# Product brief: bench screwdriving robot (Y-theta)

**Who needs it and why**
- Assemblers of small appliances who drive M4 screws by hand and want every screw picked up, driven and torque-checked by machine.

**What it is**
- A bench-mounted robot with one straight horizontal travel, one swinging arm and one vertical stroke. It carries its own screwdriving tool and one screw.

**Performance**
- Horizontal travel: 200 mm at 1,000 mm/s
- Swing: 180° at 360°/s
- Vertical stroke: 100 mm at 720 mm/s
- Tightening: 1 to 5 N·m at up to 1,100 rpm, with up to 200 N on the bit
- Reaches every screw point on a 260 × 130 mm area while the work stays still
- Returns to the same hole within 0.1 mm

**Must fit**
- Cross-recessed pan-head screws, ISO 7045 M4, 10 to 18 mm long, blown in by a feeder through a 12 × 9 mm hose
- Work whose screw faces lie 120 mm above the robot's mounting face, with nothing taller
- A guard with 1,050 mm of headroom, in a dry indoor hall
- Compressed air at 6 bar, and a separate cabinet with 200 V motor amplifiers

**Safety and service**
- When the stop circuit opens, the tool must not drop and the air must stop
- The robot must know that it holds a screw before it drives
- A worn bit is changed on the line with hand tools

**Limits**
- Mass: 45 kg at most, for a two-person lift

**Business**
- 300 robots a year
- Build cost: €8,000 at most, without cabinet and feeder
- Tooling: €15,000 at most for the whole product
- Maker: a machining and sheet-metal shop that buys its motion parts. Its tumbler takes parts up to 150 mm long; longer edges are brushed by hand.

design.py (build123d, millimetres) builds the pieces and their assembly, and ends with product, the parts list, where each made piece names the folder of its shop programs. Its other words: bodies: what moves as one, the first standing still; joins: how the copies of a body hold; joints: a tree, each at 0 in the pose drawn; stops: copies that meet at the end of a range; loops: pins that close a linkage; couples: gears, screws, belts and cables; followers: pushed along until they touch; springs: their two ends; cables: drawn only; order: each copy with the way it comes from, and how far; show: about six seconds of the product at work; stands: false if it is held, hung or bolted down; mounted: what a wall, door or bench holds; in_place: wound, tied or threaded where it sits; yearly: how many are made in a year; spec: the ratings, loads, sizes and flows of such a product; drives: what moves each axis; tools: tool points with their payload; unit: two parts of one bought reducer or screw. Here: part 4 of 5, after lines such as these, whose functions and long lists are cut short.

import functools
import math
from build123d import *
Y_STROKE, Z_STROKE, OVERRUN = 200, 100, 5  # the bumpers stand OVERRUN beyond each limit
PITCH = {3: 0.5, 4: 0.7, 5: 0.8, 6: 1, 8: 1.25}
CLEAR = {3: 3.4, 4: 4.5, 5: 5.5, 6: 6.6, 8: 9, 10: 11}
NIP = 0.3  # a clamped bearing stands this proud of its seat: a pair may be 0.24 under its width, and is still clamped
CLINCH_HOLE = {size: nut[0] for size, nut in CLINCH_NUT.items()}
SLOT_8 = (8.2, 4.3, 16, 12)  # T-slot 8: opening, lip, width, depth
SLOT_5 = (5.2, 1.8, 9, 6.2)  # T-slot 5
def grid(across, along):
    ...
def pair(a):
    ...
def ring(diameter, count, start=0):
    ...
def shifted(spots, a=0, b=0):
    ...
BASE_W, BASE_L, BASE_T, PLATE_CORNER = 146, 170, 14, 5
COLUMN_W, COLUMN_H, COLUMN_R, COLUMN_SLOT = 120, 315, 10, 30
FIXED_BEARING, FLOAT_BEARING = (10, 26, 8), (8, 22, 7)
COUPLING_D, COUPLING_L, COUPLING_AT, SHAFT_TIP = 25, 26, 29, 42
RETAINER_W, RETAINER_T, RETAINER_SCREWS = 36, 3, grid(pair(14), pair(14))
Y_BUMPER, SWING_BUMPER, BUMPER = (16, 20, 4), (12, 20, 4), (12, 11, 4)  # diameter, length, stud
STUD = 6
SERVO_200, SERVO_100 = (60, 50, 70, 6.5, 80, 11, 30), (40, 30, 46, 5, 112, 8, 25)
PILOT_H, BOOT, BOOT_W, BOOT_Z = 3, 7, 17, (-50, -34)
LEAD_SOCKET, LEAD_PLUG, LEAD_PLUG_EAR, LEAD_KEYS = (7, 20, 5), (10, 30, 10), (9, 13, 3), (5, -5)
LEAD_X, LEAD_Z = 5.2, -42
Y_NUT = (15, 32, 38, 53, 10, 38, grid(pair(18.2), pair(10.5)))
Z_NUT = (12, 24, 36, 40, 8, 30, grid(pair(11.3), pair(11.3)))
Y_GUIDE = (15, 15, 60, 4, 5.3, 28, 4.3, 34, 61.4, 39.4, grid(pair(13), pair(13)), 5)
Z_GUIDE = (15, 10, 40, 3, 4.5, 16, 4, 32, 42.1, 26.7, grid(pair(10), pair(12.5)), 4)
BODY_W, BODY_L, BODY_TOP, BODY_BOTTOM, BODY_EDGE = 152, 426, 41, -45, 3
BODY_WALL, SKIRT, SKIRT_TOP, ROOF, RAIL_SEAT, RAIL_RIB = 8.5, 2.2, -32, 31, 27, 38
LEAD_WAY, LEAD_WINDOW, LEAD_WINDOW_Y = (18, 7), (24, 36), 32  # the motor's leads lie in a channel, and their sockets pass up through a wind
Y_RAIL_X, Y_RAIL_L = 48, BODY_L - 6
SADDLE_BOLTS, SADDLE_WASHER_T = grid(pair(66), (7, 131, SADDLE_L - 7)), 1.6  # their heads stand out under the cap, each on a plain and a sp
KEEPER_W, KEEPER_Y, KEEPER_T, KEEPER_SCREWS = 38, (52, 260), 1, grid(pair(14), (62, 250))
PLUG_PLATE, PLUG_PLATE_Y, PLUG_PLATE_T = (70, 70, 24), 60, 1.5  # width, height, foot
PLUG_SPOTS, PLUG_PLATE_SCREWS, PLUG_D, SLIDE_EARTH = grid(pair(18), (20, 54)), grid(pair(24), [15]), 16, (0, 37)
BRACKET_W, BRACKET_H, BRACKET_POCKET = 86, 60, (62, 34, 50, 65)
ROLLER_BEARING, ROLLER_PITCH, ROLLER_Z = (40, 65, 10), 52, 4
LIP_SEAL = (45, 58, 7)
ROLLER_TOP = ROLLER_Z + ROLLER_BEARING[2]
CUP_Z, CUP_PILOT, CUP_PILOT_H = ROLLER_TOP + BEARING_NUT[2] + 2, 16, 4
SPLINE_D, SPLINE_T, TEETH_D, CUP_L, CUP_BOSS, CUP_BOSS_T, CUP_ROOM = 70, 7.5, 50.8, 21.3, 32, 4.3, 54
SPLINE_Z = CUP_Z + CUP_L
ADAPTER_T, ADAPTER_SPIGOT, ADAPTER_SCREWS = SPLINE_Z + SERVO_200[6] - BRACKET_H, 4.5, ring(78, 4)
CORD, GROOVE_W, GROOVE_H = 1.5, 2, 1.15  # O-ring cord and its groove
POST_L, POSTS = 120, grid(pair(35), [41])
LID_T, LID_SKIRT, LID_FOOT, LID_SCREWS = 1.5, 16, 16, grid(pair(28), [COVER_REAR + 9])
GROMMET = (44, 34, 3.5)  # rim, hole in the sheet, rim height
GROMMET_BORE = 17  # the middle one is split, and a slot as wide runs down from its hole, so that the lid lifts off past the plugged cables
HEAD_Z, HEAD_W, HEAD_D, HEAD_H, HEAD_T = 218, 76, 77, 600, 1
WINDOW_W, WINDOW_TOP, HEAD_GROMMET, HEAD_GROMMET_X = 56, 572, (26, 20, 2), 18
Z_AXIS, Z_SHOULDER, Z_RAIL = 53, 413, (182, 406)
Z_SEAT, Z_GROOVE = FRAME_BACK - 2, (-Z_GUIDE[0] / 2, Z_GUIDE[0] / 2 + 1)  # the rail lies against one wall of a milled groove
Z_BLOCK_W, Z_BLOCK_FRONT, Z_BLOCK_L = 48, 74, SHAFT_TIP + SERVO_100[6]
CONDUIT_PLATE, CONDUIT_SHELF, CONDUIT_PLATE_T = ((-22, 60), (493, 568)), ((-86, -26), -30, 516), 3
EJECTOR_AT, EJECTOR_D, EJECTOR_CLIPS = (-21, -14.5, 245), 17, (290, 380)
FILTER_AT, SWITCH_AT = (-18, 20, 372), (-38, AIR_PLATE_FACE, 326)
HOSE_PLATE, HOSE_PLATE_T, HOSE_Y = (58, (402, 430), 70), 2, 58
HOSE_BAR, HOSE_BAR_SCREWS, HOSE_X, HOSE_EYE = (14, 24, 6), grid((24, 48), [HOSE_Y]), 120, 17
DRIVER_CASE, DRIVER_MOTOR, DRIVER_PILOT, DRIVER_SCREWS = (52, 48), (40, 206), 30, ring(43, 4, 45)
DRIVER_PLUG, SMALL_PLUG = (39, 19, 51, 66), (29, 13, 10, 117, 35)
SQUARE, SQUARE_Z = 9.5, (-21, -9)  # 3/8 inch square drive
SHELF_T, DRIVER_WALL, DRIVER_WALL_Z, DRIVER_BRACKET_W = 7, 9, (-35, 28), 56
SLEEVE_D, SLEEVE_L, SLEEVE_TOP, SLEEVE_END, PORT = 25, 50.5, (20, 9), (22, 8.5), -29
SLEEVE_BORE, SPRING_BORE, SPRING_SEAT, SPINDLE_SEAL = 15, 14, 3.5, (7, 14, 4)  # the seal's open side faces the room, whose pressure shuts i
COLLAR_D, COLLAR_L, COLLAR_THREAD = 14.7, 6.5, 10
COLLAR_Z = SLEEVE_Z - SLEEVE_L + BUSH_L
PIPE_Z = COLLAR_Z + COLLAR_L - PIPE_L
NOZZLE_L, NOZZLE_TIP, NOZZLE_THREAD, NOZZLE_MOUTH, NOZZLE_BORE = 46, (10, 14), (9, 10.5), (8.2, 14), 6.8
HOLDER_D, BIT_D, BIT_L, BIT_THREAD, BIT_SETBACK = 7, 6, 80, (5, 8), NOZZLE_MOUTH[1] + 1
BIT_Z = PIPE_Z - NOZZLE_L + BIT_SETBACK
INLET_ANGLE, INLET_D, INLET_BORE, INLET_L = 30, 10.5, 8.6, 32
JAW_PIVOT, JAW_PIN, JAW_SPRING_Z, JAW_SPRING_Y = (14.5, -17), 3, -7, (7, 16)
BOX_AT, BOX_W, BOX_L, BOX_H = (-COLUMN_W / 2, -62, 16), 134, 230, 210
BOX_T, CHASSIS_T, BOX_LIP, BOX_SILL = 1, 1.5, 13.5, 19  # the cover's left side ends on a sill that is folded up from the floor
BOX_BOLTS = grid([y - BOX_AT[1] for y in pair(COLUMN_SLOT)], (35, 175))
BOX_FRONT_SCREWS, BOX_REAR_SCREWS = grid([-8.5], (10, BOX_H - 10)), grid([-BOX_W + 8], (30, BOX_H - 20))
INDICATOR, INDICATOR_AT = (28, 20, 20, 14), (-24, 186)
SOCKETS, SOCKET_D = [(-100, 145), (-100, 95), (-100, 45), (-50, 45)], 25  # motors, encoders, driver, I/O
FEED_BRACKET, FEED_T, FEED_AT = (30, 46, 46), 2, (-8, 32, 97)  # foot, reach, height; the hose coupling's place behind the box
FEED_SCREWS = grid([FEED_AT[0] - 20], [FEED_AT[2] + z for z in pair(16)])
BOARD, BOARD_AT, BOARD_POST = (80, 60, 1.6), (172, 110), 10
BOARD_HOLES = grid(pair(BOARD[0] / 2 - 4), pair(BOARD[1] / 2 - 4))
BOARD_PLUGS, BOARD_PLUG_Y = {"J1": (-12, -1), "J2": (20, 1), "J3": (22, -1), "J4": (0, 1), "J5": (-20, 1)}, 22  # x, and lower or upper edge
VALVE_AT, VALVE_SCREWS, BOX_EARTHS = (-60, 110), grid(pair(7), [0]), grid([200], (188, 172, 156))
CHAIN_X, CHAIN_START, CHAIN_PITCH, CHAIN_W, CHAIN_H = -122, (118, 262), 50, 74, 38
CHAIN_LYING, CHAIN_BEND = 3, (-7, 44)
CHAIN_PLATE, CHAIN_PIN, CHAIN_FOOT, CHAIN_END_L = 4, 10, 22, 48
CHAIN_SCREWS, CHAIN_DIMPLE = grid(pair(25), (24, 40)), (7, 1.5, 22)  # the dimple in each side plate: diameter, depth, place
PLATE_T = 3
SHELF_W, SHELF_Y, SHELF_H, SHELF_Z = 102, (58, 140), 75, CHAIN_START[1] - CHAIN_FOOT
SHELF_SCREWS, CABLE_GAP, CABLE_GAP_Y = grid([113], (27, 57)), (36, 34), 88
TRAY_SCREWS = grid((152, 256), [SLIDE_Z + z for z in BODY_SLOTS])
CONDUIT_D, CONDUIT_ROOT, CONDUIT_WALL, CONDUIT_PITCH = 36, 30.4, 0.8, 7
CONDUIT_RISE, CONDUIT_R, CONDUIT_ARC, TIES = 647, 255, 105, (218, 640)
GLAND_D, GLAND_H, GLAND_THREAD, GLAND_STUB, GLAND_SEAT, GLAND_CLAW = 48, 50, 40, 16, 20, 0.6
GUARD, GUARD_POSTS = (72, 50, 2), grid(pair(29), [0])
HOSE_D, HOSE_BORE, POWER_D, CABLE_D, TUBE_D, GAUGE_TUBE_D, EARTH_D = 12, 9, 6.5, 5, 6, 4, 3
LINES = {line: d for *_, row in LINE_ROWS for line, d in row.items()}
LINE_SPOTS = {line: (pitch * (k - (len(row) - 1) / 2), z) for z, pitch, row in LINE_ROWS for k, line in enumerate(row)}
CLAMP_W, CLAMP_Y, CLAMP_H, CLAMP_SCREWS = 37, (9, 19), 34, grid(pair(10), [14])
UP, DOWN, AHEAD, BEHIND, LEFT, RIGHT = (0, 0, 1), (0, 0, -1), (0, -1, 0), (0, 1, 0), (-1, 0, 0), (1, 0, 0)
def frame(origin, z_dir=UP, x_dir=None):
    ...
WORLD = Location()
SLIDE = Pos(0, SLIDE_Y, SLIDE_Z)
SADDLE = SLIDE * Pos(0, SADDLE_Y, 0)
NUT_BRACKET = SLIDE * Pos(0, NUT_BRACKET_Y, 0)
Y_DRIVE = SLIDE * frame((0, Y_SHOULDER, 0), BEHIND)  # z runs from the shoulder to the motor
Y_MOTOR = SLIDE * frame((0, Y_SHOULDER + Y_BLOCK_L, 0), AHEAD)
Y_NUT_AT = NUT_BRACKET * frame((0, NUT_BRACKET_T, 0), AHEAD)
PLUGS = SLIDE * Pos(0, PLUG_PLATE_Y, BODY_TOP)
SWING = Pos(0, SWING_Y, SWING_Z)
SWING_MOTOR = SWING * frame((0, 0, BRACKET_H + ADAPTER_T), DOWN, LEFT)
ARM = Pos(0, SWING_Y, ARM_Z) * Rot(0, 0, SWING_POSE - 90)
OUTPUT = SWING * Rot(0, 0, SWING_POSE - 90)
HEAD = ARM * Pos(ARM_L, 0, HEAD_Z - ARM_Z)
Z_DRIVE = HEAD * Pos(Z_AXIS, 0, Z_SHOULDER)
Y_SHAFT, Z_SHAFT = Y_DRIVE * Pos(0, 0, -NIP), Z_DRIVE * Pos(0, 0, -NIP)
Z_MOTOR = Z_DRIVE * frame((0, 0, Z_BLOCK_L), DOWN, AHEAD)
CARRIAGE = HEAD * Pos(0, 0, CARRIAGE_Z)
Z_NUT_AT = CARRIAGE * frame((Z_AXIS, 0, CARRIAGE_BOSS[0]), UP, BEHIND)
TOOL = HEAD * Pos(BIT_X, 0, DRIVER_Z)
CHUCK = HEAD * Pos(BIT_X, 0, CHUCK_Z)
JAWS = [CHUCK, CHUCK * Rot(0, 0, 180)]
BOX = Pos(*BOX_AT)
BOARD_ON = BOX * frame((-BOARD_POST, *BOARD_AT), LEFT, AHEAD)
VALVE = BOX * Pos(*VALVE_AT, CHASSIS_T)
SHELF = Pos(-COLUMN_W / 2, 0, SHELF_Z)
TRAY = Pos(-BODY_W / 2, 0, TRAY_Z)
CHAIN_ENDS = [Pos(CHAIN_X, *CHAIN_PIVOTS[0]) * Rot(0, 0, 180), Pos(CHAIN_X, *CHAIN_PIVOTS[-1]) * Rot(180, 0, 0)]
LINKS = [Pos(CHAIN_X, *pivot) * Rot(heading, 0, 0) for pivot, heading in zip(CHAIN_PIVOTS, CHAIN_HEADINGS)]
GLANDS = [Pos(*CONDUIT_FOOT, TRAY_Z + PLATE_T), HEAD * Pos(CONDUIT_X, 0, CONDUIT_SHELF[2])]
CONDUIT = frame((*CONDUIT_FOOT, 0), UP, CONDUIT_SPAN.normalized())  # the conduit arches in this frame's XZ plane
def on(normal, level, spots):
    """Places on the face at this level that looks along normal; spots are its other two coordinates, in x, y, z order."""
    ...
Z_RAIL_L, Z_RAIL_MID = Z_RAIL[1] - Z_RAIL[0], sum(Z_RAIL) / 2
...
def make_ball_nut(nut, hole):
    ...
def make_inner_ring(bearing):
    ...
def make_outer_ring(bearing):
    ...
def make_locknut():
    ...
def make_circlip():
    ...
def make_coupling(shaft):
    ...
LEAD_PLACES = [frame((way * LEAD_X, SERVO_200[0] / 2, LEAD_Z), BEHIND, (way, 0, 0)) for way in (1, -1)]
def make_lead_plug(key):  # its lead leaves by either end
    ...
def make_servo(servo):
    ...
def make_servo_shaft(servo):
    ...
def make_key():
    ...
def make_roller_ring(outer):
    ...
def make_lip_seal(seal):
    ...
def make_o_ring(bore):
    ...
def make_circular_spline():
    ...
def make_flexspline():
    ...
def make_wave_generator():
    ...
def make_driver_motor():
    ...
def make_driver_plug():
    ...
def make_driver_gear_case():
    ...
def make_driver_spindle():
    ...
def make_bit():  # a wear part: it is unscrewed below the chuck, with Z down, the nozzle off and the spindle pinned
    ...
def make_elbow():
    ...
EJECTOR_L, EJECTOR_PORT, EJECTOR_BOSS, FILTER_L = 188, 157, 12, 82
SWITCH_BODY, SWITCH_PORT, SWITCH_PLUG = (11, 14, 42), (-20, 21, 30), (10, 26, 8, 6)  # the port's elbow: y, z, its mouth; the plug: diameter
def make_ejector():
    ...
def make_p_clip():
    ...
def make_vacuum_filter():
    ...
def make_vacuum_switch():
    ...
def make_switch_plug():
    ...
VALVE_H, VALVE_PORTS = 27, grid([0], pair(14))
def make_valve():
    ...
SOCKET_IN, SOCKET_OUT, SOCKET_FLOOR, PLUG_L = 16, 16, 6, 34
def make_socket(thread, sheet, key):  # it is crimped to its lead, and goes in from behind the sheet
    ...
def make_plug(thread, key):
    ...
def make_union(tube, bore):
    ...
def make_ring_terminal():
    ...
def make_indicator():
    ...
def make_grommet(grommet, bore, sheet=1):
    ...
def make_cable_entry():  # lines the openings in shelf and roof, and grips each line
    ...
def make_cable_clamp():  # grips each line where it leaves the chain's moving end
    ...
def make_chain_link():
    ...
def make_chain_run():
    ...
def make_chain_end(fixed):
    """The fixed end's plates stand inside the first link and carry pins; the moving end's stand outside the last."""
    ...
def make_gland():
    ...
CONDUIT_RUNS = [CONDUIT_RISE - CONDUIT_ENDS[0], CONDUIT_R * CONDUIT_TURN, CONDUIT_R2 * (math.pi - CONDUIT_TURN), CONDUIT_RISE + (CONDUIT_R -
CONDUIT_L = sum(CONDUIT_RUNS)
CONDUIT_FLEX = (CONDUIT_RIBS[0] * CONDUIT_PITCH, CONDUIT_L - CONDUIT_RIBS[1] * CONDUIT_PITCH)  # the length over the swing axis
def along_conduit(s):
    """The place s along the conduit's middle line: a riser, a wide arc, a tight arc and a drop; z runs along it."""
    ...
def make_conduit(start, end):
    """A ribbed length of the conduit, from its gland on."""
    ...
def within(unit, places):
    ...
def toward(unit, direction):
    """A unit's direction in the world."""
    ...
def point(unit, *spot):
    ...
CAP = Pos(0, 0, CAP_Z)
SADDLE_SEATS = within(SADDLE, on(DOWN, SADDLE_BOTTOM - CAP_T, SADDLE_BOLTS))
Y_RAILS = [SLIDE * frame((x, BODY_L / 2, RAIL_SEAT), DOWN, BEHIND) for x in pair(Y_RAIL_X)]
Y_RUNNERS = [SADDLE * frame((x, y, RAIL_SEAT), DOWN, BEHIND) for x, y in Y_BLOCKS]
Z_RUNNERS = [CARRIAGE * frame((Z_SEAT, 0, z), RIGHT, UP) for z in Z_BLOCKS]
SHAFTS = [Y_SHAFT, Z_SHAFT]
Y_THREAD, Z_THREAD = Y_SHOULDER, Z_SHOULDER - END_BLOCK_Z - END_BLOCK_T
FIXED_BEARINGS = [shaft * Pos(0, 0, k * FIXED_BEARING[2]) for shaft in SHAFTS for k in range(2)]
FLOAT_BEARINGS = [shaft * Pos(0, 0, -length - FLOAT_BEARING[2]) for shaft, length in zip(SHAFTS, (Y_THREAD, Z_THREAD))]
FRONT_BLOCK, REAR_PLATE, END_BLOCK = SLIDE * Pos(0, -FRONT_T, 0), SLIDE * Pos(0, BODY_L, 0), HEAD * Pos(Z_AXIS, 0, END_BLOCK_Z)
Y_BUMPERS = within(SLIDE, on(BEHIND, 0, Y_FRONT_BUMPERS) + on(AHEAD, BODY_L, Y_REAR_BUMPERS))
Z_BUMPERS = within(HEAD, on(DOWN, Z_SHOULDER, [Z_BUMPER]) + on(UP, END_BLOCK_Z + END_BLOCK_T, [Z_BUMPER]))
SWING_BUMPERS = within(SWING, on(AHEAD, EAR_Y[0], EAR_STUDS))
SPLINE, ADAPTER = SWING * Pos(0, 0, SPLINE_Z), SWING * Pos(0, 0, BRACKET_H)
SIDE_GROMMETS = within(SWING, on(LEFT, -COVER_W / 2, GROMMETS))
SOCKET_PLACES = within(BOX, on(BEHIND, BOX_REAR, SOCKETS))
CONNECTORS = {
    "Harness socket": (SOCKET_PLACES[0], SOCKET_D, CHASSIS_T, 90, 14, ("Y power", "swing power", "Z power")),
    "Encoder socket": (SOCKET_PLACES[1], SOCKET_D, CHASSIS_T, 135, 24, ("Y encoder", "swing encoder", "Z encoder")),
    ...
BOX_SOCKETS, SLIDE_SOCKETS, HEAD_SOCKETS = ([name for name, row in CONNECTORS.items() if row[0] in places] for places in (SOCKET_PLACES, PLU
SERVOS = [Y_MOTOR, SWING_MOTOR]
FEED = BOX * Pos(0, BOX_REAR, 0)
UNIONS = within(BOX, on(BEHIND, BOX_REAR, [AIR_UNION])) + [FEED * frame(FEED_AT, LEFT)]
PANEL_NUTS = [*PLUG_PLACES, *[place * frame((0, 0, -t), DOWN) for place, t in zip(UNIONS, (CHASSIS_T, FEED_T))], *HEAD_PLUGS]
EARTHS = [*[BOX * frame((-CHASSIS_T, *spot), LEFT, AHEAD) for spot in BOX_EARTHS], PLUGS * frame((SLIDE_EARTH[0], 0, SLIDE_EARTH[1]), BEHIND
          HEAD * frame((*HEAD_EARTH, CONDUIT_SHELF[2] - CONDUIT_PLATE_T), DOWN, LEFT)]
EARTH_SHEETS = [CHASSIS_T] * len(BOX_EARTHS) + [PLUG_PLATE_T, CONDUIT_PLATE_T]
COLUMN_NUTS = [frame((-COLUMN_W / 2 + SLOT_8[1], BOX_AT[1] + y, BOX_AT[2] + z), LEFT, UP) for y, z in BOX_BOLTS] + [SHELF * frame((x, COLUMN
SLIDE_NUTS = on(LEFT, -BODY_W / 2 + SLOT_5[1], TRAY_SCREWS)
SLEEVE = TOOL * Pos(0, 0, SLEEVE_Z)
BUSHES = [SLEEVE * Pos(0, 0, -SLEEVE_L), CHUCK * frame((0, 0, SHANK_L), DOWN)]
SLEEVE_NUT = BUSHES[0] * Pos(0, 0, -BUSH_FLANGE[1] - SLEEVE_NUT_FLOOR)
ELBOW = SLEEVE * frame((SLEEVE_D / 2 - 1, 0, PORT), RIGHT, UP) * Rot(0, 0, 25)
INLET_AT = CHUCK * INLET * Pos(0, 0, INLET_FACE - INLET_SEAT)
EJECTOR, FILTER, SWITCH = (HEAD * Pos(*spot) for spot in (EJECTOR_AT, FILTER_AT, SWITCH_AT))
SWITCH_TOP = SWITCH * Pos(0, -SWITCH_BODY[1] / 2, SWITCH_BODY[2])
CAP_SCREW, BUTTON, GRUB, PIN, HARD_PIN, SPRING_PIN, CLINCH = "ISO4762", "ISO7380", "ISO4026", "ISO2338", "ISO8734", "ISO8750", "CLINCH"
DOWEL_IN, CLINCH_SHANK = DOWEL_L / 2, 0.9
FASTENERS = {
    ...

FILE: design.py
    "Chassis nut": (CLINCH, 3, CLINCH_SHANK, within(BOX, on(BEHIND, BOX_T + CHASSIS_T, BOX_FRONT_SCREWS) + on(AHEAD, BOX_REAR - CHASSIS_T, BOX_REAR_SCREWS) + on(DOWN, 0, shifted(VALVE_SCREWS, *VALVE_AT)))),
    "Feed bracket nut": (CLINCH, 4, CLINCH_SHANK, within(FEED, on(AHEAD, -CHASSIS_T, FEED_SCREWS))),
    "Feed bracket screw": (BUTTON, 4, 6, within(FEED, on(BEHIND, FEED_T, FEED_SCREWS))),
    "Chassis screw": (CAP_SCREW, 5, 12, within(BOX, on(LEFT, -CHASSIS_T, BOX_BOLTS))),
    "Board screw": (BUTTON, 3, 6, within(BOARD_ON, on(UP, BOARD[2], BOARD_HOLES))),
    "Valve screw": (CAP_SCREW, 3, 30, within(VALVE, on(UP, VALVE_H, VALVE_SCREWS))),
    "Earth screw": (BUTTON, 4, 8, [stud * frame((0, 0, -t), DOWN) for stud, t in zip(EARTHS, EARTH_SHEETS)]),
    "Box cover screw": (BUTTON, 3, 5, within(BOX, on(AHEAD, 0, BOX_FRONT_SCREWS) + on(BEHIND, BOX_L, BOX_REAR_SCREWS))),
    "Angle screw": (CAP_SCREW, 5, 12, within(SHELF, on(BEHIND, COLUMN_W / 2 + PLATE_T, ANGLE_BOLTS))),
    "Angle nut": (CLINCH, 6, CLINCH_SHANK, within(SHELF, on(RIGHT, PLATE_T, SHELF_SCREWS))),
    "Shelf screw": (CAP_SCREW, 6, 10, within(SHELF, on(LEFT, -PLATE_T, SHELF_SCREWS))),
    "Chain bracket screw": (CAP_SCREW, 4, 8, on(LEFT, -BODY_W / 2 - PLATE_T, TRAY_SCREWS)),
    "Shelf nut": (CLINCH, 4, CLINCH_SHANK, within(CHAIN_ENDS[0], on(DOWN, -CHAIN_FOOT - PLATE_T, CHAIN_SCREWS))),
    "Chain bracket nut": (CLINCH, 4, CLINCH_SHANK, within(CHAIN_ENDS[1], on(DOWN, -CHAIN_FOOT - PLATE_T, CHAIN_SCREWS)) + within(GLANDS[0], on(DOWN, -PLATE_T, GUARD_POSTS))),
    "Chain foot screw": (BUTTON, 4, 8, within(CHAIN_ENDS[0], on(UP, 2 - CHAIN_FOOT, CHAIN_SCREWS))),
    "Chain top screw": (BUTTON, 4, 8, within(CHAIN_ENDS[1], on(UP, 2 - CHAIN_FOOT, CHAIN_SCREWS))),
    "Cable clamp screw": (BUTTON, 4, 10, within(CHAIN_ENDS[1], on(DOWN, -CHAIN_FOOT - PLATE_T, CLAMP_SCREWS))),
    "Guard screw": (BUTTON, 4, 8, within(GLANDS[0], on(UP, GLAND_H + GUARD[2], GUARD_POSTS))),
}


def fasteners(name):
    *kind, places = FASTENERS[name]
    return copies(places, make_screw(*kind))


def socket(name):
    place, thread, sheet, key, *_ = CONNECTORS[name]
    return place * make_socket(thread, sheet, key)


def plug(name):
    place, thread, _, key, *_ = CONNECTORS[name]
    return place * make_plug(thread, key)


def copies(places, piece):
    return [place * piece for place in places]


if __name__ == "__main__":
    assembly = Compound(children=[
        WORLD * make_base_plate(),  # Base plate-1
        Pos(0, 0, BASE_T) * make_column(),  # Column-1
        CAP * make_column_cap(),  # Column cap-1
        *copies(COLUMN_NUTS, make_slot_nut(SLOT_8, 5, 22)),  # Column slot nut
        SADDLE * make_y_saddle(),  # Y saddle-1
        *copies(SADDLE_SEATS, make_ring(6.4, 11, SADDLE_WASHER_T)),  # Saddle washer
        *copies([place * Pos(0, 0, SADDLE_WASHER_T) for place in SADDLE_SEATS], make_ring(6.1, 9.9, SADDLE_WASHER_T)),  # Saddle spring washer
        NUT_BRACKET * make_y_nut_bracket(),  # Y nut bracket-1
        Y_NUT_AT * make_ball_nut(Y_NUT, 4),  # Y ball nut-1
        *copies(Y_RUNNERS, make_guide_block(Y_GUIDE)),  # Y guide block
        SLIDE * make_y_body(),  # Y body-1
        *copies(Y_RAILS, make_rail(Y_GUIDE, Y_RAIL_L)),  # Y rail
        FRONT_BLOCK * make_y_front_block(),  # Y front block-1
        REAR_PLATE * make_y_rear_plate(),  # Y rear plate-1
        SLIDE * Pos(0, 0, BODY_BOTTOM) * make_y_strip(),  # Y strip-1
        SLIDE * Pos(0, 0, ROOF - KEEPER_T) * make_lead_keeper(),  # Lead keeper-1
        SLIDE * Pos(0, 0, BODY_TOP) * make_y_hatch(),  # Y hatch-1
        *copies(SLIDE_NUTS, make_slot_nut(SLOT_5, 4, 11.5)),  # Slide slot nut
        Y_DRIVE * make_y_motor_block(),  # Y motor block-1
        Y_SHAFT * make_ball_screw(Y_NUT[0], Y_THREAD),  # Y ball screw-1
        Y_DRIVE * Pos(0, 0, COUPLING_AT) * make_coupling(SERVO_200[5]),  # Y coupling-1
        *copies(SERVOS, make_servo(SERVO_200)),  # Servo 200 W
        *copies(SERVOS, make_servo_shaft(SERVO_200)),  # Servo 200 W shaft
        *copies([motor * LEAD_PLACES[0] for motor in SERVOS], make_lead_plug(LEAD_KEYS[0])),  # Power lead plug
        *copies([motor * LEAD_PLACES[1] for motor in SERVOS], make_lead_plug(LEAD_KEYS[1])),  # Encoder lead plug
        *copies(FIXED_BEARINGS, make_outer_ring(FIXED_BEARING)),  # Fixed bearing outer ring
        *copies(FIXED_BEARINGS, make_inner_ring(FIXED_BEARING)),  # Fixed bearing inner ring
        *copies(FLOAT_BEARINGS, make_outer_ring(FLOAT_BEARING)),  # Floating bearing outer ring
        *copies(FLOAT_BEARINGS, make_inner_ring(FLOAT_BEARING)),  # Floating bearing inner ring
        *copies([place * Pos(0, 0, -0.85) for place in FLOAT_BEARINGS], make_circlip()),  # Circlip
        *copies([shaft * Pos(0, 0, -RETAINER_T) for shaft in SHAFTS], make_bearing_retainer()),  # Bearing retainer
        *copies([shaft * Pos(0, 0, 2 * FIXED_BEARING[2]) for shaft in SHAFTS], make_locknut()),  # Locknut
        *copies(Y_BUMPERS, make_bumper(Y_BUMPER)),  # Y bumper
        *copies(Z_BUMPERS, make_bumper(BUMPER)),  # Bumper
        PLUGS * make_plug_plate(),  # Plug plate-1
        socket("Motor socket"),  # Motor socket-1
        socket("Y motor socket"),  # Y motor socket-1
        socket("Swing encoder socket"),  # Swing encoder socket-1
        socket("Y encoder socket"),  # Y encoder socket-1
        plug("Motor socket"),  # Motor plug-1
        plug("Y motor socket"),  # Y motor plug-1
        plug("Swing encoder socket"),  # Swing encoder plug-1
        plug("Y encoder socket"),  # Y encoder plug-1
        *copies(PANEL_NUTS, make_hexagon_nut(PLUG_D, 19, 2.5)),  # Panel nut M16
        SWING * make_swing_bracket(),  # Swing bracket-1
        SWING * Pos(0, 0, ROLLER_Z) * make_roller_ring(True),  # Roller bearing outer ring-1
        OUTPUT * Pos(0, 0, ROLLER_Z) * make_roller_ring(False),  # Roller bearing inner ring-1
        SWING * make_seal_ring(),  # Seal ring-1
        SWING * Pos(0, 0, -LIP_SEAL[2] - 0.5) * make_lip_seal(LIP_SEAL),  # Lip seal-1
        *copies(SWING_BUMPERS, make_bumper(SWING_BUMPER)),  # Swing bumper
        SWING * Pos(0, 0, NIP) * make_o_ring(ROLLER_BEARING[1]),  # Seal ring O-ring-1
        OUTPUT * make_output_flange(),  # Output flange-1
        OUTPUT * Pos(0, 0, ROLLER_TOP) * make_bearing_nut(),  # Bearing nut-1
        OUTPUT * Pos(0, 0, SPLINE_Z) * make_flexspline(),  # Flexspline-1
        OUTPUT * Pos(0, 0, CUP_Z + CUP_BOSS_T) * make_flexspline_washer(),  # Flexspline washer-1
        SPLINE * make_circular_spline(),  # Circular spline-1
        SPLINE * make_wave_generator(),  # Wave generator-1
        SPLINE * Pos(0, SERVO_200[5] / 2 - 2.5, 1) * make_key(),  # Key-1
        SPLINE * Pos(0, 0, -1) * make_ring(4.3, 15, 1),  # Wave washer plate-1
        ADAPTER * make_motor_adapter(),  # Motor adapter-1
        ADAPTER * Pos(0, 0, sum(GROOVE_Z) / 2) * make_o_ring(67.5),  # Adapter O-ring-1
        ADAPTER * Pos(0, 0, ADAPTER_T - GROOVE_H / 2) * make_o_ring(SERVO_200[1]),  # Motor O-ring-1
        *copies(within(SWING, on(UP, BRACKET_H, POSTS)), make_post(4, 8, POST_L)),  # Lid post
        SWING * make_swing_lid(),  # Swing lid-1
        SWING * make_swing_cover(),  # Swing cover-1
        *copies(SIDE_GROMMETS[::2], make_grommet(GROMMET, 0, LID_T)),  # Blind grommet
        SIDE_GROMMETS[1] * make_grommet(GROMMET, GROMMET_BORE, LID_T),  # Cable grommet-1
        ARM * make_arm(),  # Arm-1
        HEAD * make_z_frame(),  # Z frame-1
        HEAD * frame((Z_SEAT, 0, Z_RAIL_MID), RIGHT, UP) * make_rail(Z_GUIDE, Z_RAIL_L),  # Z rail-1
        *copies(Z_RUNNERS, make_guide_block(Z_GUIDE)),  # Z guide block
        CARRIAGE * make_z_carriage(),  # Z carriage-1
        Z_NUT_AT * make_ball_nut(Z_NUT, CLEAR[4]),  # Z ball nut-1
        Z_DRIVE * make_z_motor_block(),  # Z motor block-1
        Z_SHAFT * make_ball_screw(Z_NUT[0], Z_THREAD),  # Z ball screw-1
        Z_DRIVE * Pos(0, 0, COUPLING_AT) * make_coupling(SERVO_100[5]),  # Z coupling-1
        Z_MOTOR * make_servo(SERVO_100),  # Z servo-1
        Z_MOTOR * make_servo_shaft(SERVO_100),  # Z servo shaft-1
        END_BLOCK * make_z_end_block(),  # Z end block-1
        HEAD * make_z_foot(),  # Z foot-1
        HEAD * Pos(Z_BLOCK_FRONT, 0, 0) * make_z_strip(),  # Z strip-1
        HEAD * make_head_cover_left(),  # Head cover left-1
        HEAD * make_head_cover_right(),  # Head cover right-1
        HEAD * Pos(HEAD_GROMMET_X, 0, HEAD_H) * make_grommet(HEAD_GROMMET, 15),  # Head grommet-1
        HEAD * make_conduit_bracket(),  # Conduit bracket-1
        socket("Z encoder socket"),  # Z encoder socket-1
        socket("Z motor socket"),  # Z motor socket-1
        plug("Z encoder socket"),  # Z encoder plug-1
        plug("Z motor socket"),  # Z motor plug-1
        HEAD * make_air_bracket(),  # Air bracket-1
        EJECTOR * make_ejector(),  # Ejector-1
        *copies([HEAD * Pos(*EJECTOR_AT[:2], z) for z in EJECTOR_CLIPS], make_p_clip()),  # Ejector clip
        FILTER * make_vacuum_filter(),  # Vacuum filter-1
        SWITCH * make_vacuum_switch(),  # Vacuum switch-1

        SWITCH_TOP * make_switch_plug(),  # Switch plug-1
        HEAD * make_hose_bracket(),  # Hose bracket-1
        HEAD * Pos(0, 0, HOSE_PLATE[1][1]) * make_hose_guide(),  # Hose guide-1
        TOOL * make_driver_bracket(),  # Driver bracket-1
        TOOL * make_driver_gear_case(),  # Driver gear case-1
        TOOL * make_driver_motor(),  # Driver motor-1
        *copies([TOOL * Pos(SMALL_PLUG[0], y, SMALL_PLUG[3]) for y in pair(SMALL_PLUG[1])], make_driver_plug()),  # Driver plug
        TOOL * make_driver_spindle(),  # Driver spindle-1
        TOOL * Pos(0, 0, SQUARE_Z[1]) * make_bit_joint(),  # Bit joint-1
        TOOL * Pos(0, 0, BIT_Z + BIT_L) * make_bit_holder(),  # Bit holder-1
        TOOL * Pos(0, 0, BIT_Z) * make_bit(),  # Bit-1
        TOOL * Pos(0, 0, -SHELF_T) * make_joint_housing(),  # Joint housing-1
        SLEEVE * make_pipe_sleeve(),  # Pipe sleeve-1
        SLEEVE * Pos(0, 0, SLEEVE_TOP[1] - SPINDLE_SEAL[2]) * make_lip_seal(SPINDLE_SEAL),  # Spindle seal-1
        ELBOW * make_elbow(),  # Vacuum elbow-1
        *copies(BUSHES, make_pipe_bush()),  # Pipe bush
        SLEEVE_NUT * make_sleeve_nut(),  # Sleeve nut-1
        TOOL * Pos(0, 0, COLLAR_Z + COLLAR_L) * make_pipe_spring(),  # Pipe spring-1
        TOOL * Pos(0, 0, COLLAR_Z) * make_pipe_collar(),  # Pipe collar-1
        TOOL * Pos(0, 0, PIPE_Z) * make_pickup_pipe(),  # Pickup pipe-1
        TOOL * Pos(0, 0, PIPE_Z - NOZZLE_L) * make_nozzle(),  # Nozzle-1
        CHUCK * make_chuck_holder(),  # Chuck holder-1
        CHUCK * make_chuck_body(),  # Chuck body-1
        INLET_AT * make_chuck_inlet(),  # Chuck inlet-1
        *copies(JAWS, make_jaw()),  # Jaw
        *copies([jaw * frame((0, JAW_SPRING_Y[0], JAW_SPRING_Z), BEHIND) for jaw in JAWS], make_jaw_spring()),  # Jaw spring
        BOX * make_box_chassis(),  # Box chassis-1
        BOX * make_box_cover(),  # Box cover-1
        BOX * frame((INDICATOR_AT[0], 0, INDICATOR_AT[1]), AHEAD) * make_indicator(),  # Indicator-1
        *copies(within(BOX, on(LEFT, 0, BOARD_POSTS)), make_ring(3, CLINCH_HOLE[3], BOARD_POST)),  # Board post
        BOARD_ON * make_io_board(),  # IO board-1
        VALVE * make_valve(),  # Ejector valve-1
        *copies(EARTHS, make_ring_terminal()),  # Earth terminal
        *copies([stud * Pos(0, 0, 0.8) for stud in EARTHS], make_ring(4.3, 8, 0.6)),  # Earth lock washer
        *copies([stud * Pos(0, 0, 1.4) for stud in EARTHS], make_hexagon_nut(4, 7, 3.2)),  # Earth nut
        socket("Harness socket"),  # Harness socket-1
        socket("Encoder socket"),  # Encoder socket-1
        socket("Driver socket"),  # Driver socket-1
        socket("IO socket"),  # IO socket-1
        *copies(SOCKET_PLACES, make_hexagon_nut(SOCKET_D, 30, 3.5)),  # Panel nut M25
        UNIONS[0] * make_union(TUBE_D, 4),  # Air union-1
        FEED * make_feed_bracket(),  # Feed bracket-1
        UNIONS[1] * make_union(HOSE_D, HOSE_BORE),  # Hose union-1
        SHELF * make_shelf_angle(),  # Shelf angle-1
        SHELF * make_chain_shelf(),  # Chain shelf-1
        Pos(CHAIN_X, CABLE_GAP_Y, SHELF_Z) * make_cable_entry(),  # Cable grommet block-1
        TRAY * make_chain_bracket(),  # Chain bracket-1
        CHAIN_ENDS[1] * make_cable_clamp(),  # Cable clamp-1
        CHAIN_ENDS[0] * make_chain_end(True),  # Chain fixed end-1
        LINKS[0] * make_chain_run(),  # Chain lying run-1
        *copies(LINKS[CHAIN_LYING:], make_chain_link()),  # Chain link
        CHAIN_ENDS[1] * make_chain_end(False),  # Chain moving end-1
        *copies(GLANDS, make_gland()),  # Conduit gland
        *copies([gland * frame((0, 0, -t), DOWN, BEHIND) for gland, t in zip(GLANDS, (PLATE_T, CONDUIT_PLATE_T))], make_hexagon_nut(GLAND_THREAD, 46, 5)),  # Gland nut
        *copies(within(GLANDS[0], on(UP, 0, GUARD_POSTS)), make_post(4, 7, GLAND_H)),  # Guard post
        GLANDS[0] * Pos(0, 0, GLAND_H) * make_gland_guard(),  # Gland guard-1
        CONDUIT * make_conduit(0, CONDUIT_FLEX[0]),  # Conduit-1
        CONDUIT * make_conduit(CONDUIT_L, CONDUIT_FLEX[1]),  # Conduit end-1
        *fasteners("Column foot screw"),  # Column foot screw
        *fasteners("Column foot dowel"),  # Column foot dowel
        *fasteners("Column dowel"),  # Column dowel
        *fasteners("Cap screw"),  # Cap screw
        *fasteners("Saddle dowel"),  # Saddle dowel
        *fasteners("Saddle bolt"),  # Saddle bolt
        *fasteners("Y block screw"),  # Y block screw
        *fasteners("Nut bracket dowel"),  # Nut bracket dowel
        *fasteners("Nut bracket screw"),  # Nut bracket screw
        *fasteners("Y nut screw"),  # Y nut screw
        *fasteners("Y rail screw"),  # Y rail screw
        *fasteners("Y retainer screw"),  # Y retainer screw
        *fasteners("Y motor screw"),  # Y motor screw
        *fasteners("Y motor block screw"),  # Y motor block screw
        *fasteners("Y motor block dowel"),  # Y motor block dowel
        *fasteners("Grease hole screw"),  # Grease hole screw
        *fasteners("Front block dowel"),  # Front block dowel
        *fasteners("Keeper screw"),  # Keeper screw
        *fasteners("Front block screw"),  # Front block screw
        *fasteners("Front port screw"),  # Front port screw
        *fasteners("Rear port screw"),  # Rear port screw
        *fasteners("Y strip screw"),  # Y strip screw
        *fasteners("Y connector screw"),  # Y connector screw
        *fasteners("Swing connector screw"),  # Swing connector screw
        *fasteners("Y hatch screw"),  # Y hatch screw
        *fasteners("Plug plate screw"),  # Plug plate screw
        *fasteners("Swing bracket dowel"),  # Swing bracket dowel
        *fasteners("Swing bracket screw"),  # Swing bracket screw
        *fasteners("Seal ring screw"),  # Seal ring screw
        *fasteners("Circular spline screw"),  # Circular spline screw
        *fasteners("Flexspline screw"),  # Flexspline screw
        *fasteners("Wave set screw"),  # Wave set screw
        *fasteners("Wave end screw"),  # Wave end screw
        *fasteners("Adapter screw"),  # Adapter screw
        *fasteners("Swing motor screw"),  # Swing motor screw
        *fasteners("Lid screw"),  # Lid screw
        *fasteners("Lid nut"),  # Lid nut
        *fasteners("Swing cover screw"),  # Swing cover screw
        *fasteners("Arm dowel"),  # Arm dowel
        *fasteners("Stop pin"),  # Stop pin
        *fasteners("Arm screw"),  # Arm screw
        *fasteners("Frame dowel"),  # Frame dowel
        *fasteners("Frame bolt"),  # Frame bolt
        *fasteners("Z rail screw"),  # Z rail screw
        *fasteners("Z block screw"),  # Z block screw
        *fasteners("Z nut screw"),  # Z nut screw
        *fasteners("Z retainer screw"),  # Z retainer screw
        *fasteners("Z motor screw"),  # Z motor screw
        *fasteners("Frame block dowel"),  # Frame block dowel
        *fasteners("Frame block screw"),  # Frame block screw
        *fasteners("Z motor block dowel"),  # Z motor block dowel
        *fasteners("Z motor block screw"),  # Z motor block screw
        *fasteners("Z strip screw"),  # Z strip screw
        *fasteners("Head cover screw"),  # Head cover screw
        *fasteners("Hose bracket screw"),  # Hose bracket screw
        *fasteners("Hose guide nut"),  # Hose guide nut
        *fasteners("Hose guide screw"),  # Hose guide screw
        *fasteners("Conduit bracket screw"),  # Conduit bracket screw
        *fasteners("Air bracket screw"),  # Air bracket screw
        *fasteners("Air bracket nut"),  # Air bracket nut
        *fasteners("Clip screw"),  # Clip screw
        *fasteners("Switch screw"),  # Switch screw
        *fasteners("Filter screw"),  # Filter screw
        *fasteners("Driver bracket dowel"),  # Driver bracket dowel
        *fasteners("Driver bracket screw"),  # Driver bracket screw
        *fasteners("Driver screw"),  # Driver screw
        *fasteners("Sleeve screw"),  # Sleeve screw
        *fasteners("Sleeve nut screw"),  # Sleeve nut screw
        *fasteners("Joint pin"),  # Joint pin
        *fasteners("Holder pin"),  # Holder pin
        *fasteners("Chuck holder dowel"),  # Chuck holder dowel
        *fasteners("Chuck holder screw"),  # Chuck holder screw
        *fasteners("Pinch screw"),  # Pinch screw
        *fasteners("Jaw pin"),  # Jaw pin
        *fasteners("Inlet screw"),  # Inlet screw
        *fasteners("Chassis nut"),  # Chassis nut
        *fasteners("Feed bracket nut"),  # Feed bracket nut
        *fasteners("Feed bracket screw"),  # Feed bracket screw
        *fasteners("Chassis screw"),  # Chassis screw
        *fasteners("Board screw"),  # Board screw
        *fasteners("Valve screw"),  # Valve screw
        *fasteners("Earth screw"),  # Earth screw
        *fasteners("Box cover screw"),  # Box cover screw
        *fasteners("Angle screw"),  # Angle screw
        *fasteners("Angle nut"),  # Angle nut
        *fasteners("Shelf screw"),  # Shelf screw
        *fasteners("Chain bracket screw"),  # Chain bracket screw
        *fasteners("Shelf nut"),  # Shelf nut
        *fasteners("Chain bracket nut"),  # Chain bracket nut
        *fasteners("Chain foot screw"),  # Chain foot screw
        *fasteners("Chain top screw"),  # Chain top screw
        *fasteners("Cable clamp screw"),  # Cable clamp screw
        *fasteners("Guard screw"),  # Guard screw
    ])


# ======== Cables and air lines ========
# Rails, all from the cabinet through the sockets on the box's rear:
#   Servo power, 200 V three-phase from one amplifier for each motor, 0.75 mm2 (10 A): Y and swing 1.6 A, 5.8 A peak; Z 0.9 A, 3.2 A peak; socket 1.
#   Encoders, 5 V 0.2 A each with battery lines, to the same amplifiers; socket 2.
#   Driver: motor (200 V, 2.8 A, 8.5 A peak), encoder (5 V) and torque transducer (5 V) to the driver's amplifier; socket 3.
#   24 V DC, 1 A, and I/O to the board's J1; socket 4. The board switches the Z brake (J2, 0.3 A) and the ejector valve (J3, 0.1 A),
#   feeds and reads the vacuum switch (J4) and lights the indicator (J5).
#   The cabinet's two-channel stop circuit cuts servo power and the 24 V: the brake closes and the valve shuts.
#   The cabinet's breaker and the amplifiers' trips guard the 200 V lines, and the board's 1 A fuse the 24 V.
#   Socket 1's earth ends on a stud in the box; two sheathed earth leads, 1.5 mm2, go on from studs of their own to the slide and the head.
#   Each electric line is a sheathed cable with all its cores; every motor cable is 4 x 0.75 mm2, 6.5 across, with an earth core to the motor's case.
#   The Y and swing cables end in plugs under the swing lid, and a short lead goes on from each socket to a plug on its motor.
#   The Z motor with its brake, and the vacuum switch, plug in behind the head. The live side of each connector has the female contacts.
# Air, 6 bar: union, valve, ejector; vacuum: pipe sleeve, filter, ejector, and from its gauge port to the switch. The feeder's hose plugs into the coupling behind the box,
# and blows each screw through the blue hose into the jaws. The robot works inside a guard, whose contacts lie in the stop circuit.

def run(body, unit, *marks):
    """Points of a line on one body, each (place, direction) in that unit."""
    return [[body, point(unit, *spot), toward(unit, Vector(way).normalized())] for spot, way in marks]


def moved(spot, x=0, y=0, z=0):
    return (spot[0] + x, spot[1] + y, spot[2] + z)


def link_body(k):
    return "column" if k < CHAIN_LYING else f"link {k + 1}"


def through_chain(line):
    """From under the box's roof to the chain's moving end; the lines are gripped at both ends."""
    x, z = LINE_SPOTS[line]
    foot = (CHAIN_X + x, CABLE_GAP_Y - z)
    marks = run("column", WORLD, ((*foot, 216), UP), ((*foot, SHELF_Z + 2), UP), ((foot[0], CABLE_GAP_Y + CHAIN_FOOT, CHAIN_START[1] + z), BEHIND))
    for k in range(CHAIN_LYING - 1, len(LINKS)):
        marks += run(link_body(k), LINKS[k], ((x, CHAIN_PITCH / 2, z), BEHIND))
    return marks + run("slide", CHAIN_ENDS[1], ((x, CLAMP_Y[1] + 1, z), BEHIND))


def on_connector(line, names, z, way):
    """A line's end on the one of these connectors that takes it, beside the others that end there."""
    place, *_, lines = next(CONNECTORS[name] for name in names if line in CONNECTORS[name][-1])
    x, y = ring(4 * (len(lines) - 1) + 2 * (len(lines) == 2), len(lines), 180)[lines.index(line)]
    return place, ((x, y, z), way)


def from_socket(line):
    return run("column", *on_connector(line, BOX_SOCKETS, -SOCKET_IN, DOWN)) + through_chain(line)


GROMMET_SPOTS = {"Y power": (3.3, -3), "swing power": (-3.3, 3), "Y encoder": (-2.9, -3.2), "swing encoder": (2.9, 3.2), "slide earth": (-6.5, -0.7)}


def into_swing_cover(line):
    """From the chain, in by the middle grommet."""
    a, b = GROMMET_SPOTS[line]
    return (run("slide", WORLD, ((-128 + a, 205, 394 - b), (0.1, -1, -0.1)), ((-106 + a, 125 + a / 2, 414 - b), (0.35, -0.75, 0.55)))
            + run("slide", SIDE_GROMMETS[1], ((a, b, 8), DOWN), ((a, b, -5), DOWN)))


def on_earth(body, k):
    """A lead's end in the terminal on an earth stud."""
    return run(body, EARTHS[k], ((16, 0, 2), LEFT))


CONDUIT_LANES = dict(zip(("head earth", "Z power", "brake", "driver power", "driver encoder", "transducer", "switch", "air", "Z encoder"), [*ring(18, 8), (0, 0)]))


def through_conduit(line):
    a, b = CONDUIT_LANES[line]
    start = (CONDUIT * Pos(a, b, 0)).position
    marks = run("slide", WORLD, ((start.X, start.Y + 24, 401), AHEAD), ((start.X, start.Y, 425), UP))
    for body, stations in (("slide", (0, CONDUIT_RUNS[0], 300, 420, 540, CONDUIT_FLEX[0])), ("arm", (CONDUIT_FLEX[1], CONDUIT_L - CONDUIT_RUNS[3], CONDUIT_L))):
        marks += [mark for s in stations for mark in run(body, CONDUIT * along_conduit(s), ((a, b, 0), UP))]
    return marks + run("arm", CONDUIT * along_conduit(CONDUIT_L + GLAND_H - GLAND_SEAT + GLAND_STUB + 1), ((a, b, 0), UP))


# The Z motor's lines: the lowest point of each under the conduit, and its place in the head's grommet
Z_LINES = dict(zip(("Z power", "Z encoder", "brake"), zip(((-55, 34, 468), (-67, 30, 463), (-48, 34, 471)), ring(7, 3, 180))))


def to_head_socket(line):
    place, ((x, y, z), way) = on_connector(line, HEAD_SOCKETS, -SOCKET_IN, UP)
    return run("arm", HEAD, (Z_LINES[line][0], BEHIND)) + run("arm", place, ((x, y, z - 50), way), ((x, y, z), way))


def to_z_motor(line):
    """The motor's own lead, from its plug over the cover's top."""
    (a, b), start = Z_LINES[line][1], run("arm", *on_connector(line, HEAD_SOCKETS, PLUG_L, UP))
    plug_at, grommet = (HEAD.inverse() * Pos(start[0][1])).position, Vector(HEAD_GROMMET_X + a, b, HEAD_H + 5)
    boot = (Z_AXIS - SERVO_100[0] / 2 - BOOT / 2, 1.9 * b, Z_SHOULDER + Z_BLOCK_L - BOOT_Z[0])
    return start + run("arm", HEAD, (tuple((plug_at + grommet) / 2 + (0, 0, (grommet - plug_at).length / 3)), grommet - plug_at), (tuple(grommet), DOWN), (tuple(grommet - (0, 0, 11)), DOWN), (boot, DOWN))


Z_LOOP_AT, Z_LOOP_UP, Z_LOOP_WAY = (8, -48, 447), (80, -50, 545), (0.45, 0.05, 0.9)


def z_loop(k):
    """The slack loop along the head's side, which takes up the Z stroke."""
    a, b = grid(pair(3), pair(3))[k]
    return (run("arm", HEAD, (moved(Z_LOOP_AT, 0, a, b), RIGHT))
            + run("carriage", HEAD, (moved(Z_LOOP_UP, -b, a, b / 2), Z_LOOP_WAY), ((108, -38 + a, 579 + b), (0.85, 0.5, 0))))


def cable(through, d=CABLE_D, finish="black rubber"):
    return {"d": d, "finish": finish, "through": through}


def board_plug(name):
    """A line's end on one of the board's plugs, which stand along its upper and lower edges."""
    x, way = BOARD_PLUGS[name]
    return run("column", BOARD_ON, ((x, way * BOARD_PLUG_Y, 8), DOWN))


def leaving(marks):
    return [[body, spot, [-v for v in way]] for body, spot, way in reversed(marks)]


def tie(body, unit, corners, finish, d=3):
    count = len(corners)
    marks = [((*corners[k % count], d * (2 * k / count - 1)), Vector(corners[(k + 1) % count]) - Vector(corners[k - 1])) for k in range(count + 1)]
    return cable(run(body, unit, *marks), d, finish)


WAY_Z = ROOF + LEAD_WAY[1] / 2
SMALL_PLUG_X, SMALL_PLUG_Y, _, SMALL_PLUG_Z, SMALL_PLUG_L = SMALL_PLUG
CABLES = [
    # Y and swing motors: power and encoder, to the plugs under the swing lid, and from their sockets to the plugs on the motors
    *[cable(from_socket(line) + into_swing_cover(line) + run("slide", *on_connector(line, SLIDE_SOCKETS, PLUG_L, DOWN)), LINES[line]) for line in GROMMET_SPOTS if "earth" not in line],
    *[cable(run("slide", Y_MOTOR, ((x, WAY_Z, LEAD_Z + LEAD_PLUG[1] / 2), UP)) + run("slide", SLIDE, ((x, PLUG_PLATE_Y - SOCKET_IN, WAY_Z), AHEAD), ((1.6 * x, 14, WAY_Z + 30), UP))
            + run("slide", *on_connector(line, SLIDE_SOCKETS, -SOCKET_IN, UP)), LINES[line]) for x, line in ((LEAD_X, "Y power"), (-LEAD_X, "Y encoder"))],
    *[cable(run("slide", SWING_MOTOR, ((x, WAY_Z, LEAD_Z - LEAD_PLUG[1] / 2), DOWN), ((2 * x, WAY_Z + 27, LEAD_Z - LEAD_PLUG[1] / 2 - 27), BEHIND))
            + run("slide", *on_connector(line, SLIDE_SOCKETS, -SOCKET_IN, UP)), LINES[line]) for x, line in ((LEAD_X, "swing power"), (-LEAD_X, "swing encoder"))],
    # Z motor: power, encoder and brake, to the sockets behind the head, and from their plugs to the motor
    *[cable(from_socket(line) + through_conduit(line) + to_head_socket(line), LINES[line]) for line in ("Z power", "Z encoder")],
    cable(leaving(board_plug("J2")) + through_chain("brake") + through_conduit("brake") + to_head_socket("brake"), LINES["brake"]),
    *[cable(to_z_motor(line), LINES[line]) for line in Z_LINES],
    # Driver: motor, encoder and transducer, and its own leads
    cable(from_socket("driver power") + through_conduit("driver power") + z_loop(0)
          + run("carriage", TOOL, ((24, -28, 180), DOWN), ((22, -30, 60), DOWN), ((32, -16, 36), (0.5, 0.85, 0)), ((DRIVER_PLUG[0], 0, DRIVER_PLUG[2] + 2), UP)), POWER_D),
    *[cable(from_socket(line) + through_conduit(line) + z_loop(k) + run("carriage", TOOL, lead, ((SMALL_PLUG_X, y, SMALL_PLUG_Z + SMALL_PLUG_L), DOWN)))
      for k, line, y, lead in ((1, "driver encoder", -SMALL_PLUG_Y, ((28, -22, 188), (0.2, 0.3, -1))), (2, "transducer", SMALL_PLUG_Y, ((30, -10, 206), (0.3, 0.9, -0.3))))],
    cable(run("carriage", TOOL, ((DRIVER_PLUG[0], 0, sum(DRIVER_PLUG[2:])), UP), ((46, 0, 194), UP), ((29, 0, 216), LEFT), ((10, 0, DRIVER_MOTOR[1] - 1), (-0.6, 0, -0.8)))),
    *[cable(run("carriage", TOOL, ((SMALL_PLUG_X, y, SMALL_PLUG_Z), DOWN), ((SMALL_PLUG_X, 1.3 * y, 72), DOWN), ((12, 1.3 * y, 53), LEFT)), 4) for y in pair(SMALL_PLUG_Y)],
    # 24 V side: supply, vacuum switch, valve and indicator
    cable(run("column", SOCKET_PLACES[3], ((0, 0, -SOCKET_IN), DOWN)) + board_plug("J1"), 6),
    cable(leaving(board_plug("J4")) + through_chain("switch") + through_conduit("switch") + run("arm", SWITCH_TOP, ((0, 0, SWITCH_PLUG[1]), DOWN)), LINES["switch"]),
    cable(run("column", VALVE, ((0, 40, 28), UP)) + board_plug("J3"), 3),
    cable(leaving(board_plug("J5")) + run("column", BOX, ((-50, 100, 172), AHEAD), ((INDICATOR_AT[0], 16, INDICATOR_AT[1]), AHEAD)), 3),
    # Earth: socket to box, box to slide, box to head
    cable(run("column", SOCKET_PLACES[0], ((8, 0, -SOCKET_IN), DOWN)) + run("column", BOX, ((-30, 168, 184), RIGHT)) + on_earth("column", 0), EARTH_D, "green plastic"),
    cable(leaving(on_earth("column", 1)) + through_chain("slide earth") + into_swing_cover("slide earth") + run("slide", PLUGS, ((-31, 25, SLIDE_EARTH[1]), AHEAD)) + on_earth("slide", 3), EARTH_D),
    cable(leaving(on_earth("column", 2)) + through_chain("head earth") + through_conduit("head earth") + run("arm", HEAD, ((-68, 16, 486), (-0.2, 1, 0)), ((-66, 28, 500), (0.3, 0, 0.9))) + on_earth("arm", 4), EARTH_D),
    # Air and vacuum
    cable(run("column", UNIONS[0], ((0, 0, -SOCKET_IN), DOWN)) + run("column", VALVE, ((*VALVE_PORTS[1], VALVE_H + 14), DOWN)), TUBE_D, "black plastic"),
    cable(run("column", VALVE, ((*VALVE_PORTS[0], VALVE_H + 14), UP)) + through_chain("air") + through_conduit("air") + run("arm", EJECTOR, ((0, 0, EJECTOR_L), DOWN)), TUBE_D, "black plastic"),
    cable(run("arm", EJECTOR, ((0, -EJECTOR_BOSS, EJECTOR_PORT), AHEAD), ((-5, -27, EJECTOR_PORT - 14), (-0.4, 0, -1))) + run("arm", SWITCH, ((0, SWITCH_PORT[0], SWITCH_PORT[2]), DOWN)), GAUGE_TUBE_D, "black plastic"),
    cable(run("arm", EJECTOR, ((0, EJECTOR_BOSS, EJECTOR_PORT), BEHIND)) + run("arm", FILTER, ((EJECTOR_AT[0] - FILTER_AT[0], -9, EJECTOR_AT[2] + EJECTOR_PORT - FILTER_AT[2]), BEHIND)), TUBE_D, "black plastic"),
    cable(run("arm", FILTER, ((0, 0, FILTER_L), UP), ((2, -24, FILTER_L + 22), AHEAD)) + z_loop(3)
          + run("carriage", TOOL, ((19, -34, 180), DOWN), ((12, -34, 0), DOWN)) + run("carriage", ELBOW, ((17, 0, 12), LEFT)), TUBE_D, "black plastic"),
    # Screw feed hose: from its coupling behind the box, along the conduit and through the guide to the chuck
    cable(run("column", UNIONS[1], ((0, 0, 6), UP)) + run("column", WORLD, ((-143, 290, 113), (-0.2, 1, -0.2)), ((-159, 500, 151), (0, 0.8, 0.55)))
          + run("slide", WORLD, ((-150, 560, 260), (0.1, -0.05, 1)), ((-115, 440, 429), (0, -0.7, 0.7)), ((-121, 262, 622), (0.1, -0.6, 0.8)))
          + [mark for s in (TIES[0] + 20, 380, 520) for mark in run("slide", CONDUIT * along_conduit(s), ((0, 25, 0), UP))] + run("slide", CONDUIT * along_conduit(TIES[1]), ((-3, 25, 0), UP))
          + run("arm", HEAD, ((26, 58, 605), (0.75, 0, -0.66)), ((HOSE_X, HOSE_Y, HOSE_PLATE[1][1] + 3), (0.36, 0, -0.93)), ((187, 24, 190), (0, -0.17, -1)))
          + run("arm", INLET_AT, ((0, 0, INLET_L + 20), DOWN), ((0, 0, INLET_L - 10), DOWN)), HOSE_D, "#1668c8 plastic"),
    # Ties: the hose to the conduit, the Z loop's lines and the driver's leads together, and all to the driver, which takes their pull off its plugs
    tie("arm", HEAD * frame(Z_LOOP_AT, RIGHT), ring(17, 4, 225), "black plastic", 2),
    tie("carriage", HEAD * Location(Plane(Z_LOOP_UP, z_dir=Z_LOOP_WAY)), ring(17, 4, 45), "black plastic", 2),
    tie("carriage", TOOL * Pos(0, 0, 158), [(48.5, 0), (29, 17), (24.5, 0), (29, -19)], "black plastic", 2),
    *[tie("slide", CONDUIT * along_conduit(s), [(19.5, 0), (0, 33), (-19.5, 0), (0, -19.5)], "light grey plastic") for s in TIES],
    tie("carriage", TOOL * Pos(0, 0, 100), [(49.5, 0), (24, 21), (0, 22), (-20.5, 20.5), (-22, 0), (-20.5, -20.5), (12, -38), (27, -32)], "black plastic"),
    cable([mark for body, s in zip(("slide", "arm"), CONDUIT_FLEX) for mark in run(body, CONDUIT * along_conduit(s), ((0, 0, 0), UP))], CONDUIT_D - 2, "black plastic"),
]


# ======== The product ========

COUNTS = {"Column slot nut": 6, "Saddle washer": len(SADDLE_BOLTS), "Saddle spring washer": len(SADDLE_BOLTS),
          "Y guide block": 4, "Y rail": 2, "Slide slot nut": 4, "Y bumper": 4, "Swing bumper": 2, "Lid post": 2, "Blind grommet": 2, "Z guide block": 2, "Ejector clip": 2,
          "Driver plug": 2, "Power lead plug": 2, "Encoder lead plug": 2, "Board post": 4, "Panel nut M25": 4, "Chain link": len(LINKS) - CHAIN_LYING, "Guard post": 2, **{name: len(row[3]) for name, row in FASTENERS.items()}}


def every(*names):
    """Copies by name: all of a piece, or the one that is numbered."""
    return [copy for name in names for copy in ([name] if name[-2:-1] == "-" else [f"{name}-{k + 1}" for k in range(COUNTS.get(name, 1))])]


def made(name, material, finish, **more):
    return {name: {"folder": name.lower().replace(" ", "_"), "material": material, "finish": finish, **more}}


def bought(title, material, finish, grams, *threads, **more):
    return {"bought": title, "material": material, "finish": finish, "grams": grams, **({"threads": list(threads)} if threads else {}), **more}


def thread(male, d, start, end, pitch=None, spot=(0, 0)):
    return {"male": male, "d": d, "pitch": pitch or PITCH[d], "from": [*spot, start], "to": [*spot, end]}


def side_thread(place, d, depth):
    return {"male": False, "d": d, "pitch": PITCH[d], "from": point(place, 0, 0, 0), "to": point(place, 0, 0, -depth)}


def block_threads(guide):
    return [thread(False, guide[3], guide[5], guide[5] - guide[11], spot=spot) for spot in guide[10]]


def post_threads(size, length):
    return thread(True, size, 0, -STUD), thread(False, size, length, length - min(length - 1, 10))


def put(names, way=UP, travel=100, unit=WORLD, **more):
    return {"put": every(*names.split(", ")) if names[0] != "@" else [names], "from": toward(unit, way), "travel": travel, **more}


def first(names):
    return {"put": every(*names.split(", "))}


def drive(*names, travel=None):
    """Steps that drive these fasteners home, one for each direction."""
    steps = []
    for name in names:
        ways = {}
        for copy, place in zip(every(name), FASTENERS[name][3]):
            ways.setdefault(tuple(toward(place, UP)), []).append(copy)
        steps += [{"put": group, "from": list(way), "travel": travel or FASTENERS[name][2] + 12} for way, group in ways.items()]
    return steps


def fixed_end(axis, k, unit):
    return [first(f"{axis} motor block"), *[put(f"Fixed bearing outer ring-{n}, Fixed bearing inner ring-{n}", DOWN, 30, unit) for n in (2 * k, 2 * k - 1)],
            put(f"Bearing retainer-{k}", DOWN, 20, unit), *drive(f"{axis} retainer screw")]


def motor_end(axis, k, unit, motor):
    return [put(f"Locknut-{k}", UP, 80, unit), put(f"{axis} coupling", UP, 60, unit), put(motor, UP, 50, unit), *drive(f"{axis} motor screw", travel=130)]


def rail_screws(axis, covered, way, shift):
    """The guide blocks are pushed along for the screws that they cover."""
    names, step = every(f"{axis} rail screw"), drive(f"{axis} rail screw", travel=100)[0]
    return [{**step, "put": [name for k, name in enumerate(names) if k not in covered]},
            {**step, "put": [names[k] for k in covered], "aside": {name: list(Vector(way) * shift) for name in every(f"{axis} guide block")}}]


def floating_end(axis, k, unit):
    """The floating bearing is pressed onto the bare screw, which stands with its other end on the anvil."""
    return {"group": f"{axis} screw", "steps": [first(f"{axis} ball screw, {axis} ball nut"), put(f"Floating bearing outer ring-{k}, Floating bearing inner ring-{k}", DOWN, 20, unit),
                                                put(f"Circlip-{k}", DOWN, 10, unit)]}


EARTH_STACK = ("screw", "terminal", "lock washer", "nut")


def earthing(*studs):
    screws, *stack = (", ".join(f"Earth {piece}-{k}" for k in studs) for piece in EARTH_STACK)
    return [put(screws, DOWN, 20, EARTHS[studs[0] - 1]), *[put(names, UP, 20, EARTHS[studs[0] - 1]) for names in stack]]


def clinched(sheet, *nuts, then=()):
    """A sheet piece's nuts are pressed in on the bench, after plating."""
    return {"group": sheet.lower(), "steps": [first(sheet), *drive(*nuts), *then]}


def fastener(standard, size, length):
    if standard == SPRING_PIN:
        return bought(f"coiled spring pin {size} x {length}, spring steel, ISO 8750", "spring steel", BLACK, round(0.0046 * size ** 2 * length, 1))
    if standard == HARD_PIN:
        return bought(f"hardened dowel pin {size} m6 x {length}, steel, ISO 8734", "bearing steel", "ground steel", round(0.0061 * size ** 2 * length, 1))
    return {"bought": {CLINCH: f"CLINCH M{size}", PIN: f"{PIN} {size}x{length}"}.get(standard, f"{standard} M{size}x{length}"), "finish": BRIGHT if standard in (PIN, GRUB) else ZINC}


def connector(name, plug=False):
    _, size, sheet, key, contacts, _ = CONNECTORS[name]
    pitch, finish = (1.5, "olive paint") if size == SOCKET_D else (1, "white plastic" if name in HEAD_SOCKETS else "nickel")
    title = f"circular connector M{size}, {'cable plug' if plug else 'rear-mounted socket'}, {contacts} pins, {'female' if plug != (name in HEAD_SOCKETS) else 'male'}, second key at {key} degrees, 250 V {10 if size == SOCKET_D else 7} A"
    material, grams = ("aluminium", 40) if size == SOCKET_D else ("PA6", 7) if name in HEAD_SOCKETS else ("brass", 16)
    return bought(title, material, finish, grams, thread(not plug, size, SOCKET_FLOOR + 2 if plug else -sheet, SOCKET_OUT, pitch))


def screwing(y, swing, turns):
    """To a hole; down until the nozzle stands on the work; on with the bit alone; and up."""
    run_down = BIT_SETBACK - 1
    return [{"move": {"Y": y, "swing": swing}, "seconds": 0.8}, {"move": {"Z": Z_STROKE - run_down, "spindle": 360 * (turns + 1)}, "seconds": 0.4},
            {"move": {"Z": Z_STROKE, "pipe": run_down, "spindle": 360 * (turns + 4)}, "seconds": 0.8}, {"move": {"Z": Z_STROKE - run_down, "pipe": 0}, "seconds": 0.15}, {"move": {"Z": 0}, "seconds": 0.35}]


def hinge(name, on_body, moves, at, axis, **more):
    return {"name": name, "type": "hinge", "on": on_body, "moves": moves, "at": at, "axis": axis, **more}


def slide(name, on_body, moves, at, axis, stroke):
    return {"name": name, "type": "slide", "on": on_body, "moves": moves, "at": at, "axis": axis, "range": [0, stroke]}


ALU, EXTRUDED, SHEET, STAINLESS, TURNING = "aluminium 6061-T6", "aluminium 6063-T6", "steel DC01", "stainless steel 304", "free-cutting steel 11SMnPb30"
ANODISED, ZINC, BLACK, BRIGHT = "anodised aluminium", "zinc steel", "blackened steel", "bright steel"
Y_SCREW, Z_SCREW = f"ball screw and nut 15 x 20, thread {Y_THREAD} long, 5.1 kN, flange tapped M4", "ball screw and nut 12 x 12, thread 232 long, 3.2 kN"
Y_RAIL, Z_RAIL_NAME = f"profile rail and carriages 15, standard, {Y_RAIL_L} long, 11.4 kN", "profile rail and carriages miniature 15, 224 long, 4.61 kN"
BIG_SERVO = "AC servo motor 200 V 200 W, 0.64 N m, 3000 rpm, 60 square, absolute encoder, shaft seal, two sockets on the case"

SMALL_SERVO = "AC servo motor 200 V 100 W, 0.32 N m, 3000 rpm and 6000 at most, 40 square, absolute encoder, spring-applied brake 24 V"
REDUCER, ROLLERS = "strain wave reducer, cup component set 20 with Oldham hub, 50 to 1, 25 N m, bored 11, boss drilled 8 x 5.5", "crossed roller bearing 40 x 65 x 10, split outer ring, 10.6 kN"
DRIVER = "torque-sensing servo nutrunner 200 V, 1 to 5 N m, 1100 rpm, with encoder and planetary gear"
CHAIN = "drag chain 57 x 30, pitch 50, R75, 11 links with end brackets"
MOVING_LINKS = range(CHAIN_LYING, len(LINKS))
AXIS = point(SWING, 0, 0, 0)

product = {
    "name": "Y-theta screwdriving robot",
    "yearly": 300,
    "pieces": {
        **made("Base plate", "mild steel S235", "nickel steel"), **made("Column", EXTRUDED, ANODISED), **made("Column cap", ALU, ANODISED),
        **made("Y body", EXTRUDED, ANODISED), **made("Y saddle", EXTRUDED, ANODISED), **made("Y nut bracket", ALU, ANODISED), **made("Y motor block", ALU, ANODISED),
        **made("Y front block", ALU, ANODISED), **made("Y rear plate", ALU, ANODISED), **made("Y strip", "aluminium 5052-H32", ANODISED), **made("Lead keeper", "aluminium 5052-H32", "aluminium"),
        **made("Bearing retainer", "mild steel S235", BLACK), **made("Plug plate", SHEET, ZINC),
